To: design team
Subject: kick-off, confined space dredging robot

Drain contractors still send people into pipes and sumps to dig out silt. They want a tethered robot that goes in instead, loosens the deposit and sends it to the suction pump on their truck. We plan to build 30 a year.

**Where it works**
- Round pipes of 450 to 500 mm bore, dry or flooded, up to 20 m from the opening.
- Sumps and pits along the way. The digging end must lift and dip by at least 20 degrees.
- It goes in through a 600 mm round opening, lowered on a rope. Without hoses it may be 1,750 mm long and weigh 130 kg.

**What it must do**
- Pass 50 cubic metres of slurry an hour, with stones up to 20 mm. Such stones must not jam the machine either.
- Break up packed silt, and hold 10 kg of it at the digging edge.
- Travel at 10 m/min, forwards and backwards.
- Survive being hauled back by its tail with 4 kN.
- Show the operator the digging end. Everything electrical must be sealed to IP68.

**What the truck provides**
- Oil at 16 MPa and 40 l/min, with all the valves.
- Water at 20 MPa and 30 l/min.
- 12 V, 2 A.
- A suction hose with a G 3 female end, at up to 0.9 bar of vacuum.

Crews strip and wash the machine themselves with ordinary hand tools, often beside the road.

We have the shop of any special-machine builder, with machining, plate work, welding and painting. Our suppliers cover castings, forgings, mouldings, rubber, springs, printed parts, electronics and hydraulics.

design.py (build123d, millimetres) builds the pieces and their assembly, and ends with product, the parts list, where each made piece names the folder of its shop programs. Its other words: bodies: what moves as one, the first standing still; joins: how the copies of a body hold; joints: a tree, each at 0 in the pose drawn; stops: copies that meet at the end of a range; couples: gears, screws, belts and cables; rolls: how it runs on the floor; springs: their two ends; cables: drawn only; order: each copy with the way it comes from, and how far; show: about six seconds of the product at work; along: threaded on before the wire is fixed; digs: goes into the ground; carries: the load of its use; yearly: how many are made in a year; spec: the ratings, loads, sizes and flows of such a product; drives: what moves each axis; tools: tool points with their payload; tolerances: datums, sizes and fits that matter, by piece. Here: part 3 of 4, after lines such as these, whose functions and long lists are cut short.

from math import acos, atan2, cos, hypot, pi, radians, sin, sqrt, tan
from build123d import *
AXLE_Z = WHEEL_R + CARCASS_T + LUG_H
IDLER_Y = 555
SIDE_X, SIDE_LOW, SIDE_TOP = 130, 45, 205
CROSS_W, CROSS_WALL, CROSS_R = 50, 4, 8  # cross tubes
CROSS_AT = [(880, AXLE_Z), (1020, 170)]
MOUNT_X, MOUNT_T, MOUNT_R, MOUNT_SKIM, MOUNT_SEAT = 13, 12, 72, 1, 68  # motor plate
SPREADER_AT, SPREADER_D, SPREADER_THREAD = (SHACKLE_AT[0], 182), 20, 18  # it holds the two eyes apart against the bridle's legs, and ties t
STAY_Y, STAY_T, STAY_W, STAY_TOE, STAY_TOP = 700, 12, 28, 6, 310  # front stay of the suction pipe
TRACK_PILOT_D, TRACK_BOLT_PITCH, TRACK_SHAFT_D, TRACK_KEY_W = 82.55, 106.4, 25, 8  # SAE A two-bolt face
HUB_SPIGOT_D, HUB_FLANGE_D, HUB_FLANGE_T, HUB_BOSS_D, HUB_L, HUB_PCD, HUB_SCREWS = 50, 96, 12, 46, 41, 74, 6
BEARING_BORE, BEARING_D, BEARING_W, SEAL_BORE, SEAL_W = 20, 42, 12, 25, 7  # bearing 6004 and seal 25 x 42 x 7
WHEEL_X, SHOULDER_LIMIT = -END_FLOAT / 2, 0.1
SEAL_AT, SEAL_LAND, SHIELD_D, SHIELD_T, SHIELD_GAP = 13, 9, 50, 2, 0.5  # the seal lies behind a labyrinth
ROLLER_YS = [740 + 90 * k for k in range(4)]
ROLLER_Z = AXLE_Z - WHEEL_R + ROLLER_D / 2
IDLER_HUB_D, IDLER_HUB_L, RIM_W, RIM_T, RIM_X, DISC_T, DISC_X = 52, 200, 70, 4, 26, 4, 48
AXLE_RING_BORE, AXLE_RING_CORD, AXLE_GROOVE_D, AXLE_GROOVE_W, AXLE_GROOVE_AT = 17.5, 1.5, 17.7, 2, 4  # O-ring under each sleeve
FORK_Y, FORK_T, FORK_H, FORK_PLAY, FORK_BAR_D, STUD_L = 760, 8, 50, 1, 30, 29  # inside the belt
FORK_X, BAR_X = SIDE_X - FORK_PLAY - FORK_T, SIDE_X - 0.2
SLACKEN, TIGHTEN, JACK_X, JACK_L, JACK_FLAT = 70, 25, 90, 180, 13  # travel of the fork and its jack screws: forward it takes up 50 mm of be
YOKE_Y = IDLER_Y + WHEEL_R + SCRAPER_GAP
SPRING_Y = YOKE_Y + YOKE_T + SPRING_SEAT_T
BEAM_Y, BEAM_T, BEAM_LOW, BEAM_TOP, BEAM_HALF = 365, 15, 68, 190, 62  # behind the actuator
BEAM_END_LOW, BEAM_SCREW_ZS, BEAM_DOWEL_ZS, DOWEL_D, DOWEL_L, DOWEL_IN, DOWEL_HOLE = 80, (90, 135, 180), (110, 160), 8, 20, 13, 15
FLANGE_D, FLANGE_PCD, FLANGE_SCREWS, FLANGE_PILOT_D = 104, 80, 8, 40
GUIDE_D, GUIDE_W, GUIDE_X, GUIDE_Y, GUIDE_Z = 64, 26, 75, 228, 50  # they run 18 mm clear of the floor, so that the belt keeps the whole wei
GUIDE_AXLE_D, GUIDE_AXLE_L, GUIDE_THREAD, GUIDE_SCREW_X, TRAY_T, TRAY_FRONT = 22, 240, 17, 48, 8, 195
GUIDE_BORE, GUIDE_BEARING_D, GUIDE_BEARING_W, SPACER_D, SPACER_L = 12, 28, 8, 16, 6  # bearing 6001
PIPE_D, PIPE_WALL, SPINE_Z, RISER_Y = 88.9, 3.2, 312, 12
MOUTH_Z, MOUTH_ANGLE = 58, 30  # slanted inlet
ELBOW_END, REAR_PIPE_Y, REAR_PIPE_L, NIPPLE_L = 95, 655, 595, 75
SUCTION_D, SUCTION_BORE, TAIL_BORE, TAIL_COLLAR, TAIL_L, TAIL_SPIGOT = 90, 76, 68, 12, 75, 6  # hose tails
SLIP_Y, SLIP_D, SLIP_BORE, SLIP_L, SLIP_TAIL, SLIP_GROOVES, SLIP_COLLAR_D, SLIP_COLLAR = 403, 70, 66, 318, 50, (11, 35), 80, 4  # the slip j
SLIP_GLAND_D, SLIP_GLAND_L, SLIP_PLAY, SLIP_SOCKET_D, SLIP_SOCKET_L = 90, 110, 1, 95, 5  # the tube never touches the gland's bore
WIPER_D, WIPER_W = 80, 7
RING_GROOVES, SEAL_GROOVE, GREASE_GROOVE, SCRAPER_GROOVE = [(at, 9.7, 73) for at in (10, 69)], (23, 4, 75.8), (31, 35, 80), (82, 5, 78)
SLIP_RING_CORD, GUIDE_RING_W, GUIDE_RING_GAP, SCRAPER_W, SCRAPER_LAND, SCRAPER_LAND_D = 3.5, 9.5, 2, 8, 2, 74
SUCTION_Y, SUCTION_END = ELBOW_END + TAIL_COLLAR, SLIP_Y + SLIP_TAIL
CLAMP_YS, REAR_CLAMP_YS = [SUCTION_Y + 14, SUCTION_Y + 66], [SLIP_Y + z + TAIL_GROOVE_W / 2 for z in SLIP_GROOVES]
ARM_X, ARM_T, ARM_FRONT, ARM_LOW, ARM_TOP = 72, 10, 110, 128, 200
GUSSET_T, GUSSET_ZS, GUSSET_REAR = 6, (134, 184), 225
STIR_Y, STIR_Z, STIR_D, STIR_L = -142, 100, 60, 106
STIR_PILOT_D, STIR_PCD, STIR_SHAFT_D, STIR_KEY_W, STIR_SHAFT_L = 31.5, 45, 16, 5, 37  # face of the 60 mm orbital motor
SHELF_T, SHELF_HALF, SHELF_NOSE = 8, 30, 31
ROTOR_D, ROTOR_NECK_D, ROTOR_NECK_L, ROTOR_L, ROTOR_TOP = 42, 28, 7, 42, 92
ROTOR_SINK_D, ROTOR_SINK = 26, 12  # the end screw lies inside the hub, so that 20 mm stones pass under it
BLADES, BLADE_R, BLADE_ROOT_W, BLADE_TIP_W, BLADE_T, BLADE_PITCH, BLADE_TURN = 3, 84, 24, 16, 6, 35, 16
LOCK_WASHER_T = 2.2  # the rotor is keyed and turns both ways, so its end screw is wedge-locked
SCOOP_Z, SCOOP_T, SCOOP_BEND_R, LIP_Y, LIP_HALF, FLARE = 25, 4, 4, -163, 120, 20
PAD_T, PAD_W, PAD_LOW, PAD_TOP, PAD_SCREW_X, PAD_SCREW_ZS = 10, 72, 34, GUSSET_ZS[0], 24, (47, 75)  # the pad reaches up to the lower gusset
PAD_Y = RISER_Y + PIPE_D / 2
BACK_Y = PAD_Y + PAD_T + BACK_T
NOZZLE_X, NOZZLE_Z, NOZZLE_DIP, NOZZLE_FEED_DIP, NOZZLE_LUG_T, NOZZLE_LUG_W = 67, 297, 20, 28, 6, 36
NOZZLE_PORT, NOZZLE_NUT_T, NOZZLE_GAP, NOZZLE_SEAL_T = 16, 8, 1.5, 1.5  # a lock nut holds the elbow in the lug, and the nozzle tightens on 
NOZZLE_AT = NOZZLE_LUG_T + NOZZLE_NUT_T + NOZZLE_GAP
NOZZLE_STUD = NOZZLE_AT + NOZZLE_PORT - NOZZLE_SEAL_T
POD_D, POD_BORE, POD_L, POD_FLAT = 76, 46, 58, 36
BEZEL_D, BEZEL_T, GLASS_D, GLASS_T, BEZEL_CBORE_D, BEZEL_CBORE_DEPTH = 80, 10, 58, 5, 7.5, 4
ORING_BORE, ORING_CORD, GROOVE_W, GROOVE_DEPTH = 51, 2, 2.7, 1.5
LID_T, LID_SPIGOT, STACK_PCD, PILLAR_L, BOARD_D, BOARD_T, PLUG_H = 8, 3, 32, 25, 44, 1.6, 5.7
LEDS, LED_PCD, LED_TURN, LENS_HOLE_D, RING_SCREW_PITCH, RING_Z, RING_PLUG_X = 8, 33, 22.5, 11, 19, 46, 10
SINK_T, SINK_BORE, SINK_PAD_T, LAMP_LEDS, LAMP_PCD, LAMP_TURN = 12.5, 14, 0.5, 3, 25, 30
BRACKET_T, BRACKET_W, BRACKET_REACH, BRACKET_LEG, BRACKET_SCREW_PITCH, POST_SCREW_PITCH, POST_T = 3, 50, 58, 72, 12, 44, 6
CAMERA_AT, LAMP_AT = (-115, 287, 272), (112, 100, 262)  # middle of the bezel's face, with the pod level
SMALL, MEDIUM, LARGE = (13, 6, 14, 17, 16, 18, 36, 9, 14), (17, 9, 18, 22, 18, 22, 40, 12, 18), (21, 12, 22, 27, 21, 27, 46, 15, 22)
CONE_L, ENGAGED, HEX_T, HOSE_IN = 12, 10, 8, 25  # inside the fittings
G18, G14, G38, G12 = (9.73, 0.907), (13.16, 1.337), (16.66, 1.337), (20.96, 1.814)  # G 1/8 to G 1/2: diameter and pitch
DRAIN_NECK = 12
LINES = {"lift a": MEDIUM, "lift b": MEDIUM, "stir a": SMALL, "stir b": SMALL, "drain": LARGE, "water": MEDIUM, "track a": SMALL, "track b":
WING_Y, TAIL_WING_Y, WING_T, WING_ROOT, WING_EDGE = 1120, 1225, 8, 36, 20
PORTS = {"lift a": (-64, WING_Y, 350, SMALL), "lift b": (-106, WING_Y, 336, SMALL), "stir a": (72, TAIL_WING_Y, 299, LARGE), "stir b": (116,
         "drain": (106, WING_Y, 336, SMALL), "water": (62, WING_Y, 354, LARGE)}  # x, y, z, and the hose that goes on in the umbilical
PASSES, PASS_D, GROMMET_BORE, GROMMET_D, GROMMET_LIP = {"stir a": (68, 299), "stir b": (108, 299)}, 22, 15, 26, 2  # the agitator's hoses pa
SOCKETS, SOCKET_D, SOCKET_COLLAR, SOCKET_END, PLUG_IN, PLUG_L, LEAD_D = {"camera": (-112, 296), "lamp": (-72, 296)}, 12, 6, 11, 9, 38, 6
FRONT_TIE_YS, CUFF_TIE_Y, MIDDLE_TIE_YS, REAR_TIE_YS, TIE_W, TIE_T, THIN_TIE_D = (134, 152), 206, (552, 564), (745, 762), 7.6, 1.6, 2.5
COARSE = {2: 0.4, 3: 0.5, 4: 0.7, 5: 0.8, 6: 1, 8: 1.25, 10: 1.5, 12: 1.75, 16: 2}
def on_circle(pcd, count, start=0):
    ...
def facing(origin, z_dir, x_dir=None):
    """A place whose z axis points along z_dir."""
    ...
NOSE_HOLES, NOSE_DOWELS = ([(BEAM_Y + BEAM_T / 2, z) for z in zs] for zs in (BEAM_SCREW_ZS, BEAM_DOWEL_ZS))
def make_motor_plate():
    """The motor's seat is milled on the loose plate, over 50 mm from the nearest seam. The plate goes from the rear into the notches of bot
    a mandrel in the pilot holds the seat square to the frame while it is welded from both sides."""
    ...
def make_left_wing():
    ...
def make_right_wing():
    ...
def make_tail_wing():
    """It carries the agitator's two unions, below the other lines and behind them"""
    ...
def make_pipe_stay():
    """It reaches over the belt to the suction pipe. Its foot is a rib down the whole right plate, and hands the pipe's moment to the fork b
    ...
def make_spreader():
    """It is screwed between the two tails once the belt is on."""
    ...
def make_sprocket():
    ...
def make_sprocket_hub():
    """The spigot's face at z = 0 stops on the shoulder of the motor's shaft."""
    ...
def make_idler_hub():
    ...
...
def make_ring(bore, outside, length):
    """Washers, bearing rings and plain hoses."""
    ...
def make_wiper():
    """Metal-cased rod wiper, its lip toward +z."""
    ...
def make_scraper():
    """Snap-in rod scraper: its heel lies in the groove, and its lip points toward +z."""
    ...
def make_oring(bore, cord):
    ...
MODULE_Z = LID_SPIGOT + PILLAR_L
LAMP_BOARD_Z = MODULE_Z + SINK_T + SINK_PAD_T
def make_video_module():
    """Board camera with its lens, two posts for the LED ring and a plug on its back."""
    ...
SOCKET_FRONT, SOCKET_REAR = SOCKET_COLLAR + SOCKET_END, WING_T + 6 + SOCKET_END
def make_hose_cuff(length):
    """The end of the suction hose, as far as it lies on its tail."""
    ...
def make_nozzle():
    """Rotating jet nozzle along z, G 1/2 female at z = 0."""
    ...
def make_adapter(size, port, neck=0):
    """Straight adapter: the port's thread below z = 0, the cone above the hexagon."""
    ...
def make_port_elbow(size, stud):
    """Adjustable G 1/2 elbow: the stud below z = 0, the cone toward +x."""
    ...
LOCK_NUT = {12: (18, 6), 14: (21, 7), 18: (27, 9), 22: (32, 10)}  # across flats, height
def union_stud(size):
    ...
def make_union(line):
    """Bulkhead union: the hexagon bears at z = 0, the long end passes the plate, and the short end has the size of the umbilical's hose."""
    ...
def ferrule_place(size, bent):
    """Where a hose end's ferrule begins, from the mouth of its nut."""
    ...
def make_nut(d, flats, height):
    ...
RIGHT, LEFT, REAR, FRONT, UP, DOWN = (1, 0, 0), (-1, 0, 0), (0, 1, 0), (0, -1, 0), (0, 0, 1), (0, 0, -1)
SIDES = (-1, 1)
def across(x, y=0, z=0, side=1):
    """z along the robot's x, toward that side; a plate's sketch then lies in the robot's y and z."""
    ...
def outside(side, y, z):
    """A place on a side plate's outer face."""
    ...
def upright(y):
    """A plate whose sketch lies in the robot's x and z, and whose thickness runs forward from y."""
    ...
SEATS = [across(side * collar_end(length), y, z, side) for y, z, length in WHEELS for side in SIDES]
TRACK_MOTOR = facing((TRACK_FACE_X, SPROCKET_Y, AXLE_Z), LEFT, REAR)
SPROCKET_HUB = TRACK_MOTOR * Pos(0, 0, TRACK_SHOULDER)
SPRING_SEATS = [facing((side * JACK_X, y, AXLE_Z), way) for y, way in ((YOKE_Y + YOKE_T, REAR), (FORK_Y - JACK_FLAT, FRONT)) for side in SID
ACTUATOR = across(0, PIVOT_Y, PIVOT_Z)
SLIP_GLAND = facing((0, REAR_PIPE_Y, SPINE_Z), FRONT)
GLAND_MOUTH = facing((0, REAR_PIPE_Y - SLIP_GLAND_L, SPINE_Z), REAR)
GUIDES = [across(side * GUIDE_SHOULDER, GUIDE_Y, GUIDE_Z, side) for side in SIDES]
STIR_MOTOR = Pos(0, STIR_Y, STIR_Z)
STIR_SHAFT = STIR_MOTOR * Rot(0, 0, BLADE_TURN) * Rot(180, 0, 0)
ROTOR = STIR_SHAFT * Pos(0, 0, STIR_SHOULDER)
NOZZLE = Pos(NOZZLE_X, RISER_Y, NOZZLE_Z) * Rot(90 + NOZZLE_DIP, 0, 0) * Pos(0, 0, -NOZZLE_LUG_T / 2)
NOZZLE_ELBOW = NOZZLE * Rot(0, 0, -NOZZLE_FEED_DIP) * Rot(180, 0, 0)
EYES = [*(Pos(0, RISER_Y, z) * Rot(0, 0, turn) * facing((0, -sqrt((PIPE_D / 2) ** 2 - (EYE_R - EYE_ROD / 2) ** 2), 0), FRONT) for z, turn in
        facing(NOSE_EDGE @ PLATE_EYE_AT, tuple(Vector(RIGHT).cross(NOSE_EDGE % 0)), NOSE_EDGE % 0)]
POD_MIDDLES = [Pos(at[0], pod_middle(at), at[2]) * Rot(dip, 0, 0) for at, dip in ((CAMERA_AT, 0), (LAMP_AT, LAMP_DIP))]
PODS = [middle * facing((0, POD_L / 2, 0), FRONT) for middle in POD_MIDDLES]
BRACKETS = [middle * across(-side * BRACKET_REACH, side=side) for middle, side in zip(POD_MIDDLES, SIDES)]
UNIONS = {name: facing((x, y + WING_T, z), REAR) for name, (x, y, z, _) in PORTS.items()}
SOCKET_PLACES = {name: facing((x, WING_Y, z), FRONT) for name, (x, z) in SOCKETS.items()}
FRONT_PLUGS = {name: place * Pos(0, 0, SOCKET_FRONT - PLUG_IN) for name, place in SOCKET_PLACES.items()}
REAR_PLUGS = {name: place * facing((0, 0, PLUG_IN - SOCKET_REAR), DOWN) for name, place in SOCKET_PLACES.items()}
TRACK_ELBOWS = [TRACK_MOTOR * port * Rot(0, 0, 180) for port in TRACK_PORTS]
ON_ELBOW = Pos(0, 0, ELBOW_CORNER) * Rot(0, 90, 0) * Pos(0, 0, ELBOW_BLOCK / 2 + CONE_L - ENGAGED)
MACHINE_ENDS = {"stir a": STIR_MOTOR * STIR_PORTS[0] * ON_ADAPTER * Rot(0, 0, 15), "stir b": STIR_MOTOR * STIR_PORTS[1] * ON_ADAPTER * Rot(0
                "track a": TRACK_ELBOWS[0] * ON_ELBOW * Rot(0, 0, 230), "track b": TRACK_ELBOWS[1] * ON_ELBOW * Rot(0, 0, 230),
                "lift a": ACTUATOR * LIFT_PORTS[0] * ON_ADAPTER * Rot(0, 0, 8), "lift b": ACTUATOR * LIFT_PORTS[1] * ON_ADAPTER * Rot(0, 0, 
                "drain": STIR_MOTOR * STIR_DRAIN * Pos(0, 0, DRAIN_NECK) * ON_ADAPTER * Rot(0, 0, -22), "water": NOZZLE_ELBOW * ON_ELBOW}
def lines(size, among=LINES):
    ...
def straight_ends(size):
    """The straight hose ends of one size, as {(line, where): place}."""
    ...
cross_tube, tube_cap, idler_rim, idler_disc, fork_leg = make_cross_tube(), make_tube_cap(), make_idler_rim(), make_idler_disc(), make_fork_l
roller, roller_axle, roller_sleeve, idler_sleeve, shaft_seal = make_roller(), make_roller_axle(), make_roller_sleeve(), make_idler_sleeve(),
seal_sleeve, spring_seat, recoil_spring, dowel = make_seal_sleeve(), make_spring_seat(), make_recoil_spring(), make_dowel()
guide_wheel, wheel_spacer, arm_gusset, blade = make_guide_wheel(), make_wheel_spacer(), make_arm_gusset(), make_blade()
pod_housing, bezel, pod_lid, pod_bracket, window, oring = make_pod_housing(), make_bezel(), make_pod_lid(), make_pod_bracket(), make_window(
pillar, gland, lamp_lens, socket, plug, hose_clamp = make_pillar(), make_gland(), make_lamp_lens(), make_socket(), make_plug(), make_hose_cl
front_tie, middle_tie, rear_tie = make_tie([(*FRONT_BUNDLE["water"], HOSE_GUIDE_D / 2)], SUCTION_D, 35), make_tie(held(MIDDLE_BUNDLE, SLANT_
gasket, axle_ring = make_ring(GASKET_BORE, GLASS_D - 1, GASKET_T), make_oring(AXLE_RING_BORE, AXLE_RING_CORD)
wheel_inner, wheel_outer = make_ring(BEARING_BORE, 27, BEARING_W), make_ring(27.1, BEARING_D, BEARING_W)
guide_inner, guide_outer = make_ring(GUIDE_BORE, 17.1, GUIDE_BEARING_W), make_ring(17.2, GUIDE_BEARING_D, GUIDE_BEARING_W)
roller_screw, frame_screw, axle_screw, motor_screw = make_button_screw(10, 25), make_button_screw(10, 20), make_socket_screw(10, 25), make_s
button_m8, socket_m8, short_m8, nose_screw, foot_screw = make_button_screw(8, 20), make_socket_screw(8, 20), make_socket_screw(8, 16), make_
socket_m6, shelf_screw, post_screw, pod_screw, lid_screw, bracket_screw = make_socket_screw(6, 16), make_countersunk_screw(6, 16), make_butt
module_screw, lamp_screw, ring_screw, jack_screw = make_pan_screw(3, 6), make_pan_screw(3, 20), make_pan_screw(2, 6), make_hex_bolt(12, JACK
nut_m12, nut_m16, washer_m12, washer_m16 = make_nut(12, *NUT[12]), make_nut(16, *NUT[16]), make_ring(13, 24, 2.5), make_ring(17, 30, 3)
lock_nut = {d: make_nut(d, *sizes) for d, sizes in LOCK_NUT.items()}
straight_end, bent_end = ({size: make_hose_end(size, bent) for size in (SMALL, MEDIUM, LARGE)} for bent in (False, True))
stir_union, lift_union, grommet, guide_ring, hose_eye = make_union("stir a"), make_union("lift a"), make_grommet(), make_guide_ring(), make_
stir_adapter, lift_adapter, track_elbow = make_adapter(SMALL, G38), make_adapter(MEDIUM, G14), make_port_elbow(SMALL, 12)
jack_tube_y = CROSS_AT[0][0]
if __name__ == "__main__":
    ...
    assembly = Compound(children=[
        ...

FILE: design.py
        across(MOUNT_X) * make_motor_plate(),  # Motor plate-1
        upright(WING_Y + WING_T) * make_right_wing(),  # Right wing-1
        upright(WING_Y + WING_T) * make_left_wing(),  # Left wing-1
        upright(TAIL_WING_Y + WING_T) * make_tail_wing(),  # Tail wing-1
        upright(STAY_Y + STAY_T) * make_pipe_stay(),  # Pipe stay-1
        facing((0, REAR_PIPE_Y, SPINE_Z), REAR) * make_rear_pipe(),  # Rear pipe-1
        facing((0, REAR_PIPE_Y + REAR_PIPE_L, SPINE_Z), REAR) * make_suction_nipple(),  # Suction nipple-1
        SLIP_GLAND * make_slip_gland(),  # Slip gland-1
        GLAND_MOUTH * Pos(0, 0, SEAL_GROOVE[0] + SEAL_GROOVE[1] / 2) * make_oring(SLIP_D, SLIP_RING_CORD),  # Slip O-ring-1
        *[GLAND_MOUTH * Pos(0, 0, at + (width - GUIDE_RING_W) / 2) * guide_ring for at, width, _ in RING_GROOVES],  # Guide ring
        GLAND_MOUTH * Pos(0, 0, SCRAPER_GROOVE[0]) * make_scraper(),  # Scraper-1
        SLIP_GLAND * Pos(0, 0, SLIP_GLAND_L - WIPER_W) * make_wiper(),  # Wiper-1
        facing((0, SLIP_Y, SPINE_Z), REAR) * make_slip_tube(),  # Slip tube-1
        facing((0, ELBOW_END, SPINE_Z), REAR) * make_hose_tail(),  # Hose tail-1
        facing((0, SUCTION_Y, SPINE_Z), REAR) * make_hose_cuff(TAIL_L),  # Hose cuff-1
        facing((0, SUCTION_END, SPINE_Z), FRONT) * make_hose_cuff(SLIP_TAIL),  # Rear cuff-1
        *[facing((0, y, SPINE_Z), FRONT) * hose_clamp for y in CLAMP_YS],  # Hose clamp
        *[facing((0, y, SPINE_Z), FRONT) * Rot(0, 0, -60) * hose_clamp for y in REAR_CLAMP_YS],  # Rear clamp
        across(0, IDLER_Y, AXLE_Z) * make_track(),  # Track-1
        TRACK_MOTOR * make_track_motor(),  # Track motor-1
        TRACK_MOTOR * make_track_motor_shaft(),  # Track motor shaft-1
        *[TRACK_MOTOR * facing((x, y, -TRACK_FLANGE_T), DOWN) * motor_screw for x, y in on_circle(TRACK_BOLT_PITCH, 2, 90)],  # Track motor screw
        TRACK_MOTOR * facing((TRACK_SHAFT_D / 2 - KEY_SEAT[TRACK_KEY_W], 0, (TRACK_SHOULDER + TRACK_SHAFT_END) / 2), RIGHT, UP) * make_key(TRACK_KEY_W),  # Sprocket key-1
        SPROCKET_HUB * make_sprocket_hub(),  # Sprocket hub-1
        SPROCKET_HUB * make_sprocket(),  # Sprocket-1
        *[SPROCKET_HUB * facing((x, y, 0), DOWN) * button_m8 for x, y in on_circle(HUB_PCD, HUB_SCREWS)],  # Sprocket screw
        SPROCKET_HUB * Pos(0, 0, HUB_L) * make_ring(8.4, 36, 4),  # Sprocket end washer-1
        SPROCKET_HUB * Pos(0, 0, HUB_L + 4) * socket_m8,  # Sprocket end screw-1
        across(WHEEL_X, IDLER_Y, AXLE_Z) * make_idler_hub(),  # Idler hub-1
        *[across(WHEEL_X + side * DISC_X, IDLER_Y, AXLE_Z, side) * idler_disc for side in SIDES],  # Idler disc
        *[across(WHEEL_X + side * RIM_X, IDLER_Y, AXLE_Z, side) * idler_rim for side in SIDES],  # Idler rim
        across(0, IDLER_Y, AXLE_Z) * make_idler_axle(),  # Idler axle-1
        *[seat * Pos(0, 0, BEARING_W + SEAL_SLEEVE_L) * idler_sleeve for seat in SEATS[:2]],  # Idler sleeve
        *[across(WHEEL_X, y, ROLLER_Z) * roller for y in ROLLER_YS],  # Roller
        *[across(0, y, ROLLER_Z) * roller_axle for y in ROLLER_YS],  # Roller axle
        *[seat * Pos(0, 0, BEARING_W + SEAL_SLEEVE_L) * roller_sleeve for seat in SEATS[2:]],  # Roller sleeve
        *[seat * wheel_inner for seat in SEATS],  # Wheel bearing inner ring
        *[seat * wheel_outer for seat in SEATS],  # Wheel bearing outer ring
        *[seat * Pos(0, 0, BEARING_W + AXLE_GROOVE_AT) * axle_ring for seat in SEATS],  # Axle O-ring
        *[seat * Pos(0, 0, SEAL_AT) * shaft_seal for seat in SEATS],  # Shaft seal
        *[seat * Pos(0, 0, BEARING_W) * seal_sleeve for seat in SEATS],  # Seal sleeve
        *[outside(side, y, ROLLER_Z) * roller_screw for side in SIDES for y in ROLLER_YS],  # Roller screw
        *[outside(-1, y, z) * frame_screw for y, z in CROSS_AT],  # Frame screw
        across(0, *SPREADER_AT) * make_spreader(),  # Spreader-1
        *[outside(side, *SPREADER_AT) * frame_screw for side in SIDES],  # Spreader screw
        *[across(x) * fork_leg for x in (-FORK_X - FORK_T, FORK_X)],  # Fork leg
        across(0, FORK_Y, AXLE_Z) * make_fork_bar(),  # Fork bar-1
        facing((0, YOKE_Y, AXLE_Z), REAR) * make_fork_yoke(),  # Fork yoke-1
        *[place * spring_seat for place in SPRING_SEATS],  # Spring seat
        *[facing((side * JACK_X, SPRING_Y, AXLE_Z), REAR) * recoil_spring for side in SIDES],  # Recoil spring
        *[across(side * (FORK_X + FORK_T), IDLER_Y, AXLE_Z, side) * axle_screw for side in SIDES],  # Idler screw
        *[outside(side, FORK_Y, AXLE_Z) * washer_m16 for side in SIDES],  # Fork washer
        *[outside(side, FORK_Y, AXLE_Z) * Pos(0, 0, 3) * nut_m16 for side in SIDES],  # Fork nut
        *[facing((side * JACK_X, jack_tube_y - CROSS_W / 2, AXLE_Z), FRONT) * nut_m12 for side in SIDES],  # Weld nut
        *[facing((side * JACK_X, jack_tube_y + CROSS_W / 2, AXLE_Z), REAR) * nut_m12 for side in SIDES],  # Jack lock nut
        *[facing((side * JACK_X, FORK_Y + JACK_FLAT + JACK_L, AXLE_Z), REAR) * jack_screw for side in SIDES],  # Jack screw
        upright(BEAM_Y + BEAM_T) * make_nose_beam(),  # Nose beam-1

        Pos(0, 0, BEAM_LOW - TRAY_T) * make_wheel_tray(),  # Wheel tray-1
        across(CAMERA_AT[0] + BRACKET_REACH) * make_camera_post(),  # Camera post-1
        *[outside(side, y, z) * nose_screw for side in SIDES for y, z in NOSE_HOLES],  # Nose screw
        *[across(side * (SIDE_X - DOWEL_IN), y, z, side) * dowel for side in SIDES for y, z in NOSE_DOWELS],  # Nose dowel
        facing((0, GUIDE_Y, GUIDE_Z), RIGHT, UP) * make_guide_axle(),  # Guide axle-1
        *[Pos(side * GUIDE_SCREW_X, GUIDE_Y, BEAM_LOW) * socket_m8 for side in SIDES],  # Guide axle screw
        *[guide * Pos(0, 0, GUIDE_BEARING_W + GUIDE_WEB / 2) * guide_wheel for guide in GUIDES],  # Guide wheel
        *[guide * Pos(0, 0, k * (GUIDE_BEARING_W + SPACER_L)) * guide_inner for guide in GUIDES for k in (0, 1)],  # Guide bearing inner ring
        *[guide * Pos(0, 0, k * (GUIDE_BEARING_W + SPACER_L)) * guide_outer for guide in GUIDES for k in (0, 1)],  # Guide bearing outer ring
        *[guide * Pos(0, 0, k * (GUIDE_BEARING_W + SPACER_L) - SPACER_L) * wheel_spacer for guide in GUIDES for k in (1, 2)],  # Wheel spacer
        *[guide * Pos(0, 0, 2 * (GUIDE_BEARING_W + SPACER_L)) * washer_m12 for guide in GUIDES],  # Guide washer
        *[guide * Pos(0, 0, 2 * (GUIDE_BEARING_W + SPACER_L) + 2.5) * nut_m12 for guide in GUIDES],  # Guide nut
        ACTUATOR * make_actuator_housing(),  # Actuator housing-1
        ACTUATOR * make_actuator_output(),  # Actuator output-1
        *[facing((x, BEAM_Y + BEAM_T, z), REAR) * foot_screw for x, z in FOOT_HOLES],  # Actuator screw
        across(ARM_X) * make_head_arm(),  # Head arm-1
        *[ACTUATOR * Pos(x, y, ARM_X + ARM_T) * socket_m8 for x, y in on_circle(FLANGE_PCD, FLANGE_SCREWS, 22.5)],  # Arm screw
        *[Pos(0, 0, z) * arm_gusset for z in GUSSET_ZS],  # Arm gusset
        Pos(0, RISER_Y, MOUTH_Z) * make_riser(),  # Riser-1
        facing((0, RISER_Y, SPINE_Z), REAR) * make_elbow_pipe(),  # Elbow pipe-1
        Pos(0, 0, STIR_Z - SHELF_T) * make_motor_shelf(),  # Motor shelf-1
        upright(PAD_Y + PAD_T) * make_scoop_pad(),  # Scoop pad-1
        across(LAMP_AT[0] - BRACKET_REACH - POST_T) * make_lamp_post(),  # Lamp post-1
        NOZZLE * make_nozzle_lug(),  # Nozzle lug-1
        *[place * hose_eye for place in EYES],  # Hose eye
        Pos(0, 0, SCOOP_Z) * make_scoop(),  # Scoop-1
        upright(BACK_Y) * make_scoop_back(),  # Scoop back-1
        *[facing((x, BACK_Y, z), REAR) * short_m8 for x, z in PAD_HOLES],  # Scoop screw
        STIR_MOTOR * make_agitator_motor(),  # Agitator motor-1
        STIR_SHAFT * make_agitator_motor_shaft(),  # Agitator motor shaft-1
        *[STIR_MOTOR * facing((x, y, -SHELF_T), DOWN) * shelf_screw for x, y in on_circle(STIR_PCD, 3, 90)],  # Agitator motor screw
        STIR_SHAFT * facing((STIR_SHAFT_D / 2 - KEY_SEAT[STIR_KEY_W], 0, (STIR_SHOULDER + STIR_SHAFT_L) / 2), RIGHT, UP) * make_key(STIR_KEY_W),  # Agitator key-1
        ROTOR * make_agitator_hub(),  # Agitator hub-1
        *[ROTOR * place * Pos(0, 0, -BLADE_T / 2) * blade for place in BLADE_PLACES],  # Blade
        ROTOR * Pos(0, 0, ROTOR_L - ROTOR_SINK) * make_ring(6.4, 24, 2),  # Agitator end washer-1
        ROTOR * Pos(0, 0, ROTOR_L - ROTOR_SINK + 2) * make_ring(6.5, 10.8, LOCK_WASHER_T),  # Agitator lock washer-1
        ROTOR * Pos(0, 0, ROTOR_L - ROTOR_SINK + 2 + LOCK_WASHER_T) * socket_m6,  # Agitator end screw-1
        NOZZLE * Pos(0, 0, NOZZLE_AT) * Rot(0, 0, 30) * make_nozzle(),  # Jet nozzle-1
        NOZZLE * Pos(0, 0, NOZZLE_STUD) * make_ring(13, 18, NOZZLE_SEAL_T),  # Nozzle seal-1
        NOZZLE * Pos(0, 0, NOZZLE_LUG_T) * Rot(0, 0, 30) * make_nut(G12[0], 27, NOZZLE_NUT_T),  # Nozzle lock nut-1
        NOZZLE_ELBOW * make_port_elbow(MEDIUM, NOZZLE_STUD),  # Nozzle elbow-1
        *[pod * pod_housing for pod in PODS],  # Pod housing
        *[pod * Pos(0, 0, POD_L) * bezel for pod in PODS],  # Bezel
        *[pod * Pos(0, 0, POD_L) * window for pod in PODS],  # Window
        *[pod * Pos(0, 0, POD_L + GLASS_T) * gasket for pod in PODS],  # Window gasket
        *[pod * pod_lid for pod in PODS],  # Pod lid
        *[pod * Pos(0, 0, z) * oring for pod in PODS for z in (POD_L - GROOVE_DEPTH + ORING_CORD / 2, GROOVE_DEPTH - ORING_CORD / 2)],  # O-ring
        *[pod * Pos(x, y, POD_L + BEZEL_T - BEZEL_CBORE_DEPTH) * pod_screw for pod in PODS for x, y in POD_HOLES],  # Bezel screw
        *[pod * facing((x, y, -LID_T), DOWN) * lid_screw for pod in PODS for x, y in POD_HOLES],  # Lid screw
        *[pod * facing((0, 0, -LID_T), DOWN) * gland for pod in PODS],  # Gland
        *[pod * Pos(x, y, LID_SPIGOT) * pillar for pod in PODS for x, y in STACK_HOLES],  # Pillar
        PODS[0] * Pos(0, 0, MODULE_Z) * make_video_module(),  # Video module-1
        *[PODS[0] * Pos(x, y, MODULE_Z + BOARD_T) * module_screw for x, y in STACK_HOLES],  # Module screw
        PODS[0] * Pos(0, 0, RING_Z) * make_ring_board(),  # Ring board-1
        *[PODS[0] * Pos(x, y, RING_Z + BOARD_T) * ring_screw for x, y in RING_HOLES],  # Ring screw
        PODS[1] * Pos(0, 0, MODULE_Z) * make_heat_sink(),  # Heat sink-1
        PODS[1] * Pos(0, 0, MODULE_Z + SINK_T) * make_thermal_pad(),  # Thermal pad-1
        PODS[1] * Pos(0, 0, LAMP_BOARD_Z) * make_lamp_board(),  # Lamp board-1
        *[PODS[1] * Pos(x, y, LAMP_BOARD_Z + BOARD_T) * lamp_screw for x, y in STACK_HOLES],  # Lamp screw
        *[PODS[1] * Pos(x, y, LAMP_BOARD_Z + BOARD_T) * lamp_lens for x, y in LAMP_PLACES],  # Lamp lens
        *[place * pod_bracket for place in BRACKETS],  # Pod bracket
        *[pod * facing((k * BRACKET_SCREW_PITCH / 2, side * (POD_FLAT + BRACKET_T), POD_L / 2), (0, side, 0)) * bracket_screw for pod in PODS for side in SIDES for k in SIDES],  # Bracket screw
        *[place * Pos(0, k * POST_SCREW_PITCH / 2, BRACKET_T) * post_screw for place in BRACKETS for k in SIDES],  # Post screw
        *[place * socket for place in SOCKET_PLACES.values()],  # Socket
        *[place * facing((0, 0, -WING_T), DOWN) * lock_nut[SOCKET_D] for place in SOCKET_PLACES.values()],  # Socket nut
        *[place * plug for place in (*FRONT_PLUGS.values(), *REAR_PLUGS.values())],  # Plug
        *[facing((x, WING_Y + WING_T / 2, z), REAR) * grommet for x, z in PASSES.values()],  # Hose grommet
        *[UNIONS[name] * stir_union for name in lines(SMALL, PORTS)],  # Small union
        *[UNIONS[name] * lift_union for name in ("lift a", "lift b")],  # Medium union
        UNIONS["drain"] * make_union("drain"),  # Drain union-1
        UNIONS["water"] * make_union("water"),  # Water union-1
        *[UNIONS[name] * facing((0, 0, -WING_T), DOWN) * lock_nut[SMALL[2]] for name in lines(SMALL, PORTS)],  # Small union nut
        *[UNIONS[name] * facing((0, 0, -WING_T), DOWN) * lock_nut[MEDIUM[2]] for name in lines(MEDIUM, PORTS)],  # Medium union nut
        *[UNIONS[name] * facing((0, 0, -WING_T), DOWN) * lock_nut[LARGE[2]] for name in lines(LARGE, PORTS)],  # Large union nut
        *[place * straight_end[SMALL] for place in straight_ends(SMALL).values()],  # Small hose end
        *[place * straight_end[MEDIUM] for place in straight_ends(MEDIUM).values()],  # Medium hose end
        *[place * straight_end[LARGE] for place in straight_ends(LARGE).values()],  # Large hose end
        *[MACHINE_ENDS[name] * bent_end[SMALL] for name in lines(SMALL)],  # Small bent hose end
        *[MACHINE_ENDS[name] * bent_end[MEDIUM] for name in ("lift a", "lift b")],  # Medium bent hose end
        MACHINE_ENDS["drain"] * bent_end[LARGE],  # Large bent hose end-1
        *[STIR_MOTOR * port * stir_adapter for port in STIR_PORTS],  # Agitator adapter
        STIR_MOTOR * STIR_DRAIN * make_adapter(LARGE, G18, DRAIN_NECK),  # Drain adapter-1
        *[ACTUATOR * port * lift_adapter for port in LIFT_PORTS],  # Actuator adapter
        *[place * track_elbow for place in TRACK_ELBOWS],  # Track elbow
        *[facing((0, y, SPINE_Z), FRONT) * front_tie for y in FRONT_TIE_YS],  # Front tie
        facing((0, sum(FRONT_TIE_YS) / 2, SPINE_Z), FRONT) * make_hose_guide(),  # Hose guide-1
        *[facing((0, y, SPINE_Z), FRONT) * middle_tie for y in MIDDLE_TIE_YS],  # Middle tie
        *[facing((0, y, SPINE_Z), FRONT) * rear_tie for y in REAR_TIE_YS],  # Rear tie
    ])


# ---------------------------------------------------------------- the product

def copies(name, first, last=None):
    """copies("Blade", 3) names all three; copies("Blade", 2, 3) the second to the third."""
    return [f"{name}-{k}" for k in (range(1, first + 1) if last is None else range(first, last + 1))]


def spot(place, z=0):
    return [round(v, 3) for v in (place * Pos(0, 0, z)).position]


def way(place, sign=1):
    return [round(sign * v, 4) for v in Plane(place).z_dir]


def thread(male, size, place, start, end):
    return {"male": male, "d": size[0], "pitch": size[1], "from": spot(place, start), "to": spot(place, end)}


def made(name, material, finish):
    return name, {"folder": name.lower().replace(" ", "_"), "material": material, "finish": finish}


HERE = Location()
TIES = {"Front tie": len(FRONT_TIE_YS), "Middle tie": len(MIDDLE_TIE_YS), "Rear tie": len(REAR_TIE_YS)}
STEEL, STAINLESS, PAINT, PLATED = "mild steel S235", "stainless steel 304", "#17181b paint", "zinc steel"
PAINTED = ["Right side plate", "Left side plate", "Cross tube", "Tube cap", "Motor plate", "Right wing", "Left wing", "Tail wing", "Pipe stay", "Spreader", "Rear pipe", "Hose tail", "Idler hub", "Idler disc", "Idler rim", "Fork leg", "Fork yoke", "Nose beam", "Wheel tray",
           "Camera post", "Head arm", "Arm gusset", "Riser", "Elbow pipe", "Motor shelf", "Scoop pad", "Lamp post", "Nozzle lug", "Hose eye", "Scoop", "Scoop back"]
BRIGHT = ["Suction nipple", "Idler axle", "Idler sleeve", "Roller axle", "Roller sleeve", "Fork bar", "Spring seat", "Guide axle", "Wheel spacer", "Pod housing", "Bezel", "Pod lid", "Pod bracket"]
TRACK_MOTOR_NAME = "hydraulic orbital motor BMP 160, 160 cm3, inlet 17.5 MPa, 300 N m at 14 MPa, SAE A flange"
STIR_MOTOR_NAME = "hydraulic orbital motor BMM 20, side ports, 20 cm3, inlet 17.5 MPa, 25 N m at 10 MPa, 1000 r/min"
ACTUATOR_NAME = "hydraulic helical rotary actuator with counterbalance valve, foot mount, 50 degrees between its own stops, 260 N m at 16 MPa"
SUCTION_HOSE_NAME = "corrugated wire-helix slurry suction hose 3 inch, 76 x 90, 0.9 bar of vacuum, least bend radius 200"
HOSE_NAMES = {SMALL: ("Small", "DN6 M14x1.5"), MEDIUM: ("Medium", "DN10 M18x1.5"), LARGE: ("Large", "DN13 M22x1.5")}


def cone(size):
    return size[2], 1.5


def fitting(name, *threads, finish=PLATED):
    return {"bought": name, "material": "steel", "finish": finish, "threads": list(threads)}


def adapter(name, size, port, neck=0):
    return fitting(name, thread(True, port, HERE, 0, -10), thread(True, cone(size), HERE, neck + HEX_T, neck + HEX_T + CONE_L))


def port_elbow(name, size, stud, finish):
    return fitting(name, thread(True, G12, HERE, 0, -stud), thread(True, cone(size), ON_ELBOW, ENGAGED - CONE_L, ENGAGED), finish=finish)


pieces = dict([made(name, STEEL, PAINT) for name in PAINTED] + [made(name, STAINLESS, "stainless steel") for name in BRIGHT] + [
    made("Sprocket", "wear steel 450 HB", PAINT), made("Sprocket hub", "alloy steel 42CrMo4", PAINT), made("Blade", "wear steel 450 HB", PAINT), made("Agitator hub", "structural steel S355", PAINT),
    made("Roller", "steel C45", PAINT), made("Guide wheel", "acetal (POM)", "black plastic"),
    made("Seal sleeve", "stainless steel 420", "stainless steel"), made("Recoil spring", "spring steel", PAINT),
    made("Slip gland", STAINLESS, PAINT), made("Slip tube", STAINLESS, "black chrome"), made("Hose guide", "PA12", "black plastic"),
    made("Heat sink", "aluminium 6061-T6", "aluminium"), made("Ring board", "FR4", "black plastic"), made("Lamp board", "FR4", "white plastic")])
pieces |= {
    "Track": {"bought": "rubber track belt 250 x 72, made to a length of 26 links, steel cords and cores", "material": "rubber NR", "finish": "black rubber", "grams": 15000},
    "Hose cuff": {"bought": f"front end of a {SUCTION_HOSE_NAME}", "material": "rubber NR", "finish": "black rubber"},
    "Rear cuff": {"bought": f"rear end of a {SUCTION_HOSE_NAME}", "material": "rubber NR", "finish": "black rubber"},
    "Slip O-ring": {"bought": f"ORING {SLIP_D}x{SLIP_RING_CORD}", "material": "rubber NBR"},
    "Wiper": {"bought": f"rod wiper {SLIP_D} x {WIPER_D} x {WIPER_W} NBR, stainless case", "material": "rubber NBR", "finish": "black rubber", "grams": 25},
    "Scraper": {"bought": f"snap-in rod scraper ISO 6195 A {SLIP_D} x {SCRAPER_GROOVE[2]} x {SCRAPER_GROOVE[1]}, hydrolysis-proof polyurethane", "material": "TPU", "finish": "blue rubber", "grams": 6},
    "Guide ring": {"bought": f"rod guide strip {GUIDE_RING_W} x {(RING_GROOVES[0][2] - SLIP_D) / 2} from the roll, carbon-filled PTFE", "material": "PTFE", "finish": "black plastic", "flexible": True},
    "Rear clamp": {"bought": "worm-drive hose clamp 80 to 100 mm, black coated", "material": "stainless steel", "finish": PAINT, "grams": 40},
    "Hose clamp": {"bought": "worm-drive hose clamp 80 to 100 mm", "material": "stainless steel", "finish": "stainless steel", "grams": 40},
    "Track motor": {"bought": TRACK_MOTOR_NAME, "material": "cast iron", "finish": PAINT, "grams": 5600, "threads": [thread(False, G12, port, 0, -PORT_DEPTH) for port in TRACK_PORTS]},
    "Track motor shaft": {"bought": TRACK_MOTOR_NAME, "material": "steel", "finish": "steel", "grams": 600, "threads": [thread(False, (8, COARSE[8]), HERE, TRACK_SHAFT_END, TRACK_SHAFT_END - 20)]},
    "Agitator motor": {"bought": STIR_MOTOR_NAME, "material": "cast iron", "finish": "#2b8fd0 paint", "grams": 1950,
                       "threads": [*(thread(False, G38, port, 0, -PORT_DEPTH) for port in STIR_PORTS), thread(False, G18, STIR_DRAIN, 0, -PORT_DEPTH), *(thread(False, (6, COARSE[6]), Pos(x, y), 0, STIR_THREAD) for x, y in on_circle(STIR_PCD, 3, 90))]},
    "Agitator motor shaft": {"bought": STIR_MOTOR_NAME, "material": "steel", "finish": "steel", "grams": 150, "threads": [thread(False, (6, COARSE[6]), HERE, STIR_SHAFT_L, STIR_SHAFT_L - 15)]},
    "Actuator housing": {"bought": ACTUATOR_NAME, "material": "steel", "finish": "#22242a paint", "grams": 8000,
                         "threads": [*(thread(False, G14, port, 0, -PORT_DEPTH) for port in LIFT_PORTS), *(thread(False, (10, COARSE[10]), foot, 0, -FOOT_THREAD) for foot in FOOT_PLACES)]},
    "Actuator output": {"bought": ACTUATOR_NAME, "material": "steel", "finish": "#22242a paint", "grams": 3500,
                        "threads": [thread(False, (8, COARSE[8]), Pos(x, y), ARM_X, ARM_X - FLANGE_THREAD) for x, y in on_circle(FLANGE_PCD, FLANGE_SCREWS, 22.5)]},
    "Sprocket key": {"bought": "parallel key DIN 6885 A 8x7x32", "material": "steel", "finish": "steel"},
    "Agitator key": {"bought": "parallel key DIN 6885 A 5x5x16", "material": "steel", "finish": "steel"},
    "Sprocket end washer": {"bought": "shaft end washer 8.4 x 36 x 4", "material": "stainless steel", "finish": "stainless steel"},
    "Agitator end washer": {"bought": "shaft end washer 6.4 x 24 x 2", "material": "stainless steel", "finish": "stainless steel"},
    "Agitator lock washer": {"bought": "wedge-lock washer pair M6, DIN 25201-4", "material": "stainless steel", "finish": "stainless steel"},
    "Wheel bearing inner ring": {"bought": "BEARING 6004"}, "Wheel bearing outer ring": {"bought": "BEARING 6004"},
    "Guide bearing inner ring": {"bought": "BEARING 6001"}, "Guide bearing outer ring": {"bought": "BEARING 6001"},
    "Axle O-ring": {"bought": f"ORING {AXLE_RING_BORE}x{AXLE_RING_CORD}", "material": "rubber NBR"},
    "Shaft seal": {"bought": "radial shaft seal 25 x 42 x 7 NBR", "material": "rubber NBR", "finish": "black rubber", "grams": 12},
    "Jet nozzle": {"bought": "rotating water jet nozzle G1/2, 20 MPa", "material": "stainless steel", "finish": "stainless steel", "threads": [thread(False, G12, HERE, 0, NOZZLE_PORT)]},
    "Nozzle seal": {"bought": "copper sealing ring DIN 7603 A 13 x 18 x 1.5, annealed", "material": "copper", "finish": "copper"},
    "Nozzle lock nut": fitting("stainless lock nut G1/2", thread(False, G12, HERE, 0, NOZZLE_NUT_T), finish="stainless steel"),
    "Nozzle elbow": port_elbow("stainless bulkhead elbow G1/2 to M18x1.5", MEDIUM, NOZZLE_STUD, "stainless steel"),
    "Track elbow": port_elbow("adjustable elbow G1/2 to M14x1.5", SMALL, 12, PLATED),
    "Agitator adapter": adapter("adapter G3/8 to M14x1.5", SMALL, G38), "Actuator adapter": adapter("adapter G1/4 to M18x1.5", MEDIUM, G14),
    "Drain adapter": adapter("long adapter G1/8 to M22x1.5", LARGE, G18, DRAIN_NECK),
    "Window": {"bought": "toughened glass disc 58 x 5", "material": "glass", "finish": "clear"},
    "Window gasket": {"bought": "flat gasket 47 x 57 x 1 NBR", "material": "rubber NBR", "finish": "black rubber"},
    "O-ring": {"bought": f"ORING {ORING_BORE}x{ORING_CORD}", "material": "rubber NBR"},
    "Gland": {"bought": "GLAND M12", "finish": "stainless steel"},
    "Pillar": {"bought": "hexagon pillar M3 x 25, male and female", "material": "brass", "finish": "brass", "threads": [thread(True, (3, COARSE[3]), HERE, 0, -6), thread(False, (3, COARSE[3]), HERE, PILLAR_L, PILLAR_L - 8)]},
    "Video module": {"bought": "board camera module 1080p AHD, 12 V 1.5 W, with 120 degree lens", "finish": "black plastic", "grams": 18,
                     "threads": [thread(False, (2, COARSE[2]), Pos(x, y), RING_Z - MODULE_Z, RING_Z - MODULE_Z - 6) for x, y in RING_HOLES]},
    "Lamp lens": {"bought": "collimator lens 14 mm, 45 degrees", "material": "acrylic", "finish": "clear", "grams": 1},
    "Thermal pad": {"bought": "insulating thermal pad 0.5 mm, 3 W/mK, die-cut", "material": "silicone", "finish": "grey rubber"},
    "Socket": {"bought": "potted bulkhead feed-through M12, 4 poles, 3 A, IP68 at both ends", "material": "stainless steel", "finish": "stainless steel", "grams": 30,
               "threads": [thread(True, (SOCKET_D, 1), HERE, 0, -SOCKET_REAR), thread(True, (SOCKET_D, 1), HERE, SOCKET_COLLAR, SOCKET_FRONT)]},
    "Plug": {"bought": "moulded cable plug M12, 4 poles, keyed, 3 A, IP68", "finish": "black plastic", "grams": 15, "threads": [thread(False, (SOCKET_D, 1), HERE, 0, PLUG_IN)]},
    "Hose grommet": {"bought": f"slit rubber grommet, {GROMMET_BORE} bore, for a {PASS_D} hole in {WING_T} plate", "material": "rubber NBR", "finish": "black rubber"},
    "Socket nut": {"bought": "ISO4035 M12x1", "finish": "stainless steel"},
    **{name: {"bought": "cable tie 7.6 x 450", "material": "PA6", "finish": "white plastic", "flexible": True} for name in TIES},
    # Every screw and nut in the wet is stainless, A4-80; those that are not set in service go in with medium thread-locking compound
    **{name: {"bought": size, "finish": "stainless steel"} for name, size in {
        "Roller screw": "ISO7380 M10x25", "Frame screw": "ISO7380 M10x20", "Spreader screw": "ISO7380 M10x20", "Idler screw": "ISO4762 M10x25", "Nose screw": "ISO7380 M8x25", "Nose dowel": f"ISO2338 {DOWEL_D}x{DOWEL_L}",
        "Arm screw": "ISO4762 M8x20", "Scoop screw": "ISO4762 M8x16", "Guide axle screw": "ISO4762 M8x20", "Agitator motor screw": "ISO10642 M6x16", "Track motor screw": "ISO4762 M12x25",
        "Sprocket screw": "ISO7380 M8x20", "Sprocket end screw": "ISO4762 M8x20", "Agitator end screw": "ISO4762 M6x16", "Actuator screw": "ISO10642 M10x30", "Fork washer": "ISO7089 M16", "Fork nut": "ISO4032 M16",
        "Jack screw": f"ISO4017 M12x{JACK_L}", "Jack lock nut": "ISO4032 M12", "Guide washer": "ISO7089 M12", "Guide nut": "ISO4032 M12", "Bezel screw": "ISO4762 M4x12", "Lid screw": "ISO4762 M4x16",
        "Bracket screw": "ISO4762 M4x10", "Post screw": "ISO7380 M6x10", "Module screw": "ISO7045 M3x6", "Lamp screw": "ISO7045 M3x20"}.items()},
    "Ring screw": {"bought": "ISO7045 M2x6", "finish": "blackened steel"},
    "Weld nut": {"bought": "ISO4032 M12", "finish": "steel"},
}
UNION_PIECES = {"Small union": lines(SMALL, PORTS), "Medium union": ["lift a", "lift b"], "Drain union": ["drain"], "Water union": ["water"]}
for name, (line, *_) in UNION_PIECES.items():
    size, rear = LINES[line], PORTS[line][3]
    pieces[name] = fitting(f"bulkhead union {HOSE_NAMES[size][1]} to {HOSE_NAMES[rear][1]}", thread(True, cone(size), HERE, 0, -union_stud(size)), thread(True, cone(rear), HERE, HEX_T, HEX_T + CONE_L))
for size, (word, nominal) in HOSE_NAMES.items():
    pieces[f"{word} union nut"] = fitting(f"bulkhead lock nut {nominal}", thread(False, cone(size), HERE, 0, LOCK_NUT[size[2]][1]))
    pieces[f"{word} hose end"] = fitting(f"crimped hose end {nominal}, straight", thread(False, cone(size), HERE, 0, ENGAGED))
    pieces[f"{word} bent hose end"] = fitting(f"crimped hose end {nominal}, 90 degrees", thread(False, cone(size), HERE, 0, ENGAGED))


def turning(k):
    """What turns with wheel k (the idler is 0) besides the wheel itself."""
    return copies("Wheel bearing outer ring", 2 * k + 1, 2 * k + 2) + copies("Shaft seal", 2 * k + 1, 2 * k + 2)


def pod_copies(k):
    """The shell of pod k: 1 is the camera, 2 the lamp."""
    counts = {"Pod housing": 1, "Bezel": 1, "Window": 1, "Window gasket": 1, "Pod lid": 1, "Gland": 1, "Pod bracket": 1, "O-ring": 2, "Bezel screw": 6, "Lid screw": 6, "Pillar": 3, "Bracket screw": 4, "Post screw": 2}
    return {name: copies(name, n * (k - 1) + 1, n * k) for name, n in counts.items()}


def hose_end(line, where):
    """The copy that is this straight hose end."""
    size = PORTS[line][3] if where == "rear" else LINES[line]
    return f"{HOSE_NAMES[size][0]} hose end-{list(straight_ends(size)).index((line, where)) + 1}"


HEAD_WELDMENT = ["Riser-1", "Elbow pipe-1", "Hose tail-1", "Head arm-1", *copies("Arm gusset", 2), "Motor shelf-1", "Scoop pad-1", "Lamp post-1", "Nozzle lug-1", *copies("Hose eye", 3)]
bodies = {
    "frame": ["Right side plate-1"],
    "sprocket": ["Track motor shaft-1", "Sprocket key-1", "Sprocket hub-1", "Sprocket-1", *copies("Sprocket screw", HUB_SCREWS), "Sprocket end washer-1", "Sprocket end screw-1"],
    "fork": [*(name for kind in ("Fork leg", "Idler screw", "Idler sleeve", "Seal sleeve", "Axle O-ring", "Wheel bearing inner ring", "Spring seat") for name in copies(kind, 2)), "Fork yoke-1", "Idler axle-1"],
    "slip tube": ["Slip tube-1", "Rear cuff-1", *copies("Rear clamp", len(REAR_CLAMP_YS))],
    "idler": ["Idler hub-1", *copies("Idler disc", 2), *copies("Idler rim", 2), *turning(0)],
    **{f"roller {k}": [f"Roller-{k}", *turning(k)] for k in range(1, len(ROLLER_YS) + 1)},
    "left guide wheel": ["Guide wheel-1", *copies("Guide bearing outer ring", 1, 2)],
    "right guide wheel": ["Guide wheel-2", *copies("Guide bearing outer ring", 3, 4)],
    "head": [*HEAD_WELDMENT, "Actuator output-1", *copies("Arm screw", FLANGE_SCREWS), "Scoop-1", "Scoop back-1", *copies("Scoop screw", 4), "Agitator motor-1", *copies("Agitator motor screw", 3), "Jet nozzle-1", "Nozzle seal-1", "Nozzle lock nut-1", "Nozzle elbow-1",
             *sum(pod_copies(2).values(), []), "Heat sink-1", "Thermal pad-1", "Lamp board-1", *copies("Lamp screw", 3), *copies("Lamp lens", LAMP_LEDS), *copies("Agitator adapter", 2), "Drain adapter-1",
             *copies("Small bent hose end", 2), "Large bent hose end-1", hose_end("water", "machine"), "Hose cuff-1", *copies("Hose clamp", len(CLAMP_YS)), *copies("Front tie", len(FRONT_TIE_YS)), "Hose guide-1"],
    "agitator": ["Agitator motor shaft-1", "Agitator key-1", "Agitator hub-1", *copies("Blade", BLADES), "Agitator end washer-1", "Agitator lock washer-1", "Agitator end screw-1"],
}

# MAG welds: tight butt seams in the suction line, and fillets elsewhere; 309L wire for the stainless nipple and gland.
welds = [*(("Right side plate-1", tube) for tube in copies("Cross tube", 2)), *(("Motor plate-1", tube) for tube in copies("Cross tube", 2)), *zip(copies("Tube cap", 2), copies("Cross tube", 2)),
         *((nut, "Cross tube-1") for nut in copies("Weld nut", 2)), ("Right wing-1", "Right side plate-1"), ("Right wing-1", "Rear pipe-1"), ("Left wing-1", "Rear pipe-1"), ("Tail wing-1", "Rear pipe-1"),
         ("Pipe stay-1", "Right side plate-1"), ("Pipe stay-1", "Rear pipe-1"), ("Slip gland-1", "Rear pipe-1"), ("Suction nipple-1", "Rear pipe-1"),
         *((disc, "Idler hub-1") for disc in copies("Idler disc", 2)), *zip(copies("Idler disc", 2), copies("Idler rim", 2)), ("Wheel tray-1", "Nose beam-1"), ("Camera post-1", "Nose beam-1"),
         *((name, "Riser-1") for name in ("Elbow pipe-1", "Arm gusset-1", "Arm gusset-2", "Motor shelf-1", "Scoop pad-1", "Nozzle lug-1", *copies("Hose eye", 2))), ("Hose tail-1", "Elbow pipe-1"),
         ("Hose eye-3", "Head arm-1"), ("Hose eye-4", "Right side plate-1"),
         ("Scoop pad-1", "Arm gusset-1"), ("Arm gusset-1", "Head arm-1"), ("Arm gusset-2", "Head arm-1"), ("Lamp post-1", "Arm gusset-2"), ("Scoop back-1", "Scoop-1"), *((name, "Agitator hub-1") for name in copies("Blade", BLADES))]
presses = [*((name, wheel) for k, wheel in enumerate(["Idler hub-1", *copies("Roller", len(ROLLER_YS))]) for name in turning(k)),
           *((f"Guide bearing outer ring-{k + 1}", f"Guide wheel-{k // 2 + 1}") for k in range(4)),
           *((name, "Nose beam-1") for name in copies("Nose dowel", 2 * len(NOSE_DOWELS))), ("Wiper-1", "Slip gland-1"),
           ("Hose cuff-1", "Hose tail-1"), ("Rear cuff-1", "Slip tube-1")]  # a cuff is pushed on by hand, and its two clamps squeeze it onto the tail
clamps = [(name, cuff) for kind, ys, cuff in (("Hose clamp", CLAMP_YS, "Hose cuff-1"), ("Rear clamp", REAR_CLAMP_YS, "Rear cuff-1")) for name in copies(kind, len(ys))]
ties = [(name, on) for (kind, count), ons in zip(TIES.items(), (["Hose cuff-1", "Hose guide-1"], ["Slip gland-1"], ["Rear pipe-1"])) for name in copies(kind, count) for on in ons]
snaps = [(name, "Right wing-1") for name in copies("Hose grommet", len(PASSES))]
joins = [[*pair, how] for how, pairs in (("weld", welds), ("press", presses), ("clamp", clamps), ("tie", ties), ("snap", snaps), ("glue", [(lens, "Lamp board-1") for lens in copies("Lamp lens", LAMP_LEDS)])) for pair in pairs]


def put(names, direction=None, travel=0):
    return {"put": [names] if isinstance(names, str) else names, **({"from": list(direction), "travel": travel} if direction else {})}


def group(name, *steps):
    return {"group": name, "steps": list(steps)}


def from_both_sides(names, travel):
    """The first half of the copies come from the left, the others from the right."""
    return [put(names[:len(names) // 2], LEFT, travel), put(names[len(names) // 2:], RIGHT, travel)]


def bearings_in(k, axle, sleeves):
    rings = [[f"Wheel bearing inner ring-{n}", f"Wheel bearing outer ring-{n}"] for n in (2 * k + 1, 2 * k + 2)]
    return [put(rings[0], LEFT, 30), put(axle, RIGHT, 270), put(rings[1], RIGHT, 110),
            {"put": copies("Axle O-ring", 2 * k + 1, 2 * k + 2), "in_place": "opened"},  # stretched over the axle's ends
            *(step for names in (copies("Shaft seal", 2 * k + 1, 2 * k + 2), copies("Seal sleeve", 2 * k + 1, 2 * k + 2), sleeves) for step in from_both_sides(names, 100))]


def guide_wheel_steps(k, side):
    rings = [[f"Guide bearing inner ring-{n}", f"Guide bearing outer ring-{n}"] for n in (2 * k - 1, 2 * k)]
    return [group(f"guide wheel {k}", put(f"Guide wheel-{k}"), put(rings[0], (-side, 0, 0), 20), put(f"Wheel spacer-{2 * k - 1}", (side, 0, 0), 25), put(rings[1], (side, 0, 0), 20)),
            *(put(name, (side, 0, 0), 55) for name in (f"@guide wheel {k}", f"Wheel spacer-{2 * k}", f"Guide washer-{k}", f"Guide nut-{k}"))]


def pod_steps(k, name, inside, side):
    shell, front, rear, up, down = pod_copies(k), *(way(place, sign) for place in (PODS[k - 1], POD_MIDDLES[k - 1]) for sign in (1, -1))
    return [group(name,
                  group(f"{name} insert", put(shell["Pod lid"]), put(shell["Gland"], rear, 20), put(shell["Pillar"], front, 20), *(put(names, front, 35) for names in inside)),
                  put(shell["Pod housing"]), put(shell["O-ring"][1], rear, 10), put(f"@{name} insert", rear, 70), put(shell["Lid screw"], rear, 25),
                  *(put(names, front, 25) for names in (shell["O-ring"][0], shell["Window"], shell["Window gasket"], shell["Bezel"], shell["Bezel screw"]))),
            put(shell["Pod bracket"], (side, 0, 0), 20), put(shell["Post screw"], (side, 0, 0), 20),
            put(f"@{name}", (side, 0, 0), 60), put(shell["Bracket screw"][:2], down, 20), put(shell["Bracket screw"][2:], up, 20)]


def union_steps(line):
    """Each line is made up and tightened before its outer neighbour goes in."""
    union = next(f"{name}-{among.index(line) + 1}" for name, among in UNION_PIECES.items() if line in among)
    nut = f"{HOSE_NAMES[LINES[line]][0]} union nut-{lines(LINES[line], PORTS).index(line) + 1}"
    return [put(union, REAR, 40), put(nut, FRONT, 30), put(hose_end(line, "front"), FRONT, 20), put(hose_end(line, "rear"), REAR, 20)]


order = [
    put("Right side plate-1"),
    put(copies("Cross tube", 2), LEFT, 40), put("Motor plate-1", REAR, 170), put(copies("Tube cap", 2), LEFT, 20), put(copies("Weld nut", 2), FRONT, 20),
    put("Right wing-1", LEFT, 30), put("Pipe stay-1", UP, 70), put("Rear pipe-1", LEFT, 60), put("Left wing-1", LEFT, 40), put("Tail wing-1", RIGHT, 40), put("Slip gland-1", FRONT, 30), put("Suction nipple-1", REAR, 30), put("Hose eye-4", UP, 20),
    *(step for k in range(1, len(ROLLER_YS) + 1) for step in (group(f"track roller {k}", put(f"Roller-{k}"), *bearings_in(k, f"Roller axle-{k}", copies("Roller sleeve", 2 * k - 1, 2 * k))),
                                                              put(f"@track roller {k}", DOWN, 80), put(f"Roller screw-{len(ROLLER_YS) + k}", RIGHT, 35))),
    group("tension fork", put("Idler hub-1"), *from_both_sides(copies("Idler disc", 2), 60), *from_both_sides(copies("Idler rim", 2), 90), *bearings_in(0, "Idler axle-1", copies("Idler sleeve", 2)),
          # the spring pack is held shut in a vice until both legs are on
          group("spring pack", put("Fork yoke-1"), *(put(names, REAR, 30) for names in (copies("Spring seat", 2), copies("Recoil spring", 2), copies("Spring seat", 3, 4), "Fork bar-1"))),
          put("Fork leg-1", LEFT, 20), put("Idler screw-1", LEFT, 35), put("@spring pack", RIGHT, 60), put("Fork leg-2", RIGHT, 50), put("Idler screw-2", RIGHT, 35)),
    put("@tension fork", LEFT, 320), put(copies("Jack lock nut", 2), UP, 100), put(copies("Jack screw", 2), REAR, JACK_L + 5),
    put(["Track motor-1", "Track motor shaft-1"], RIGHT, 190), put(copies("Track motor screw", 2), RIGHT, 140), put("Sprocket key-1", REAR, 20),
    group("drive wheel", put("Sprocket hub-1"), put("Sprocket-1", RIGHT, 25), put(copies("Sprocket screw", HUB_SCREWS), RIGHT, 30)),
    put("@drive wheel", LEFT, 70), put("Sprocket end washer-1", LEFT, 20), put("Sprocket end screw-1", LEFT, 30),
    # With the fork slid right back, the belt's 1833 mm go round the sprocket's teeth and the idler with its horns clear of both (1822 mm). It is worked on from the left, a tooth gap under the pipe.
    {"put": ["Track-1"], "in_place": "wound"},
    group("nose", put("Nose beam-1"), put("Wheel tray-1", DOWN, 20), put("Camera post-1", UP, 40), *from_both_sides(copies("Nose dowel", 4), 25), put("Guide axle-1", DOWN, 20), put(copies("Guide axle screw", 2), UP, 30),
          *guide_wheel_steps(1, -1), *guide_wheel_steps(2, 1), put(["Actuator housing-1", "Actuator output-1"], FRONT, 150), put(copies("Actuator screw", 4), REAR, 40),
          put(copies("Actuator adapter", 2), UP, 25), put("Medium bent hose end-1", UP, 25), put("Medium bent hose end-2", UP, 25),
          *pod_steps(1, "camera", ["Video module-1", copies("Module screw", 3), "Ring board-1", copies("Ring screw", 2)], -1)),
    {"put": ["@nose"], "path": [[-10, 0, 0], [0, -60, 0]]}, put(copies("Nose screw", 4, 6), RIGHT, 30),
    put("Left side plate-1", LEFT, 40), put(copies("Roller screw", len(ROLLER_YS)) + copies("Frame screw", 2) + copies("Nose screw", 3), LEFT, 35),
    put("Spreader-1", REAR, 40), *from_both_sides(copies("Spreader screw", 2), 30),
    *from_both_sides(copies("Fork washer", 2), 30), *from_both_sides(copies("Fork nut", 2), 30),
    group("dredge head", put("Riser-1"), put("Elbow pipe-1", UP, 100), put("Hose tail-1", REAR, 30), put(copies("Arm gusset", 2), REAR, 60), put("Head arm-1", RIGHT, 20), put("Motor shelf-1", FRONT, 50),
          put("Scoop pad-1", REAR, 20), put("Lamp post-1", UP, 120), put("Nozzle lug-1", RIGHT, 30), put(copies("Hose eye", 2), FRONT, 20), put("Hose eye-3", RIGHT, 20),
          put(["Agitator motor-1", "Agitator motor shaft-1"], UP, 50), put(copies("Agitator motor screw", 3), DOWN, 25), put("Agitator key-1", (cos(radians(BLADE_TURN)), sin(radians(BLADE_TURN)), 0), 30),
          group("rotor", put("Agitator hub-1"), *(put(f"Blade-{k + 1}", (x, y, 0), 20) for k, (x, y) in enumerate(on_circle(2, BLADES, BLADE_TURN)))),
          put("@rotor", DOWN, 40), put("Agitator end washer-1", DOWN, 15), put("Agitator lock washer-1", DOWN, 15), put("Agitator end screw-1", DOWN, 25),
          group("shovel", put("Scoop-1"), put("Scoop back-1", UP, 70)), put("@shovel", DOWN, 75), put(copies("Scoop screw", 4), REAR, 25),
          put("Nozzle elbow-1", way(NOZZLE, -1), 35), *(put(name, way(NOZZLE), 30) for name in ("Nozzle lock nut-1", "Nozzle seal-1", "Jet nozzle-1")), put(hose_end("water", "machine"), way(MACHINE_ENDS["water"]), 20),
          put(copies("Agitator adapter", 2), LEFT, 25), put(copies("Small bent hose end", 2), LEFT, 25), put("Drain adapter-1", RIGHT, 25), put("Large bent hose end-1", RIGHT, 25),
          *pod_steps(2, "lamp", ["Heat sink-1", "Thermal pad-1", "Lamp board-1", copies("Lamp screw", 3), copies("Lamp lens", LAMP_LEDS)], 1)),
    put("@dredge head", RIGHT, 120), put(copies("Arm screw", FLANGE_SCREWS), RIGHT, 30),
    put(copies("Track elbow", 2), REAR, 15), put(copies("Small bent hose end", 3, 4), RIGHT, 25),
    *(step for line in ("stir a", "stir b", "water", "drain", "lift a", "lift b") for step in union_steps(line)),
    put(copies("Hose grommet", len(PASSES)), FRONT, 15), put(copies("Socket", 2), FRONT, 40), put(copies("Socket nut", 2), REAR, 25), put(copies("Plug", 2), FRONT, 15), put(copies("Plug", 3, 4), REAR, 15),
    {"put": ["Scraper-1", *copies("Guide ring", len(RING_GROOVES)), "Slip O-ring-1"], "in_place": "opened"},  # each is folded into its groove, and the chamber is packed with grease
    put("Wiper-1", FRONT, 15), put("Slip tube-1", FRONT, 180),
    # Both cuffs are the ends of one hose, which goes between the tails with the slip tube pushed in and its clamps lying loose on it
    put("Rear cuff-1", FRONT, 60), put(copies("Rear clamp", 2), FRONT, 60), put("Hose cuff-1", REAR, 90), put(copies("Hose clamp", 2), REAR, 80), put("Hose guide-1", (0.8, 0, 0.6), 20),
    {"put": [name for kind, count in TIES.items() for name in copies(kind, count)], "in_place": "tied"},
]


def route(d, start, via, end, finish="black rubber"):
    """A hose or lead: start and end are (body, point, direction), and it runs smoothly through the (body, point) between."""
    points = [Vector(*p[1]) for p in (start, *via, end)]
    ways = [((b - a).normalized() * (c - b).length + (c - b).normalized() * (b - a).length).normalized() for a, b, c in zip(points, points[1:], points[2:])]
    return {"d": d, "finish": finish, "through": [list(start), *([body, list(p), [round(v, 4) for v in w]] for (body, p), w in zip(via, ways)), list(end)]}


def mouth(body, place, size, bent, sign):
    """Where a hose leaves (1) or enters (-1) its ferrule."""
    place = place * ferrule_place(size, bent)
    return body, spot(place, size[6]), way(place, sign)


def tied(name, *stations):
    return [(body, (bundle[name][0], y, SPINE_Z + bundle[name][1])) for body, y, bundle in stations]


def head(*points):
    return [("head", p) for p in points]


def frame(*points):
    return [("frame", p) for p in points]


def paired(place, pitch, side):
    """The middle of one of the two hoses in a pair tie."""
    return tuple(round(v, 2) for v in (place * Pos(side * (pitch + 0.2) / 2, 0)).position)
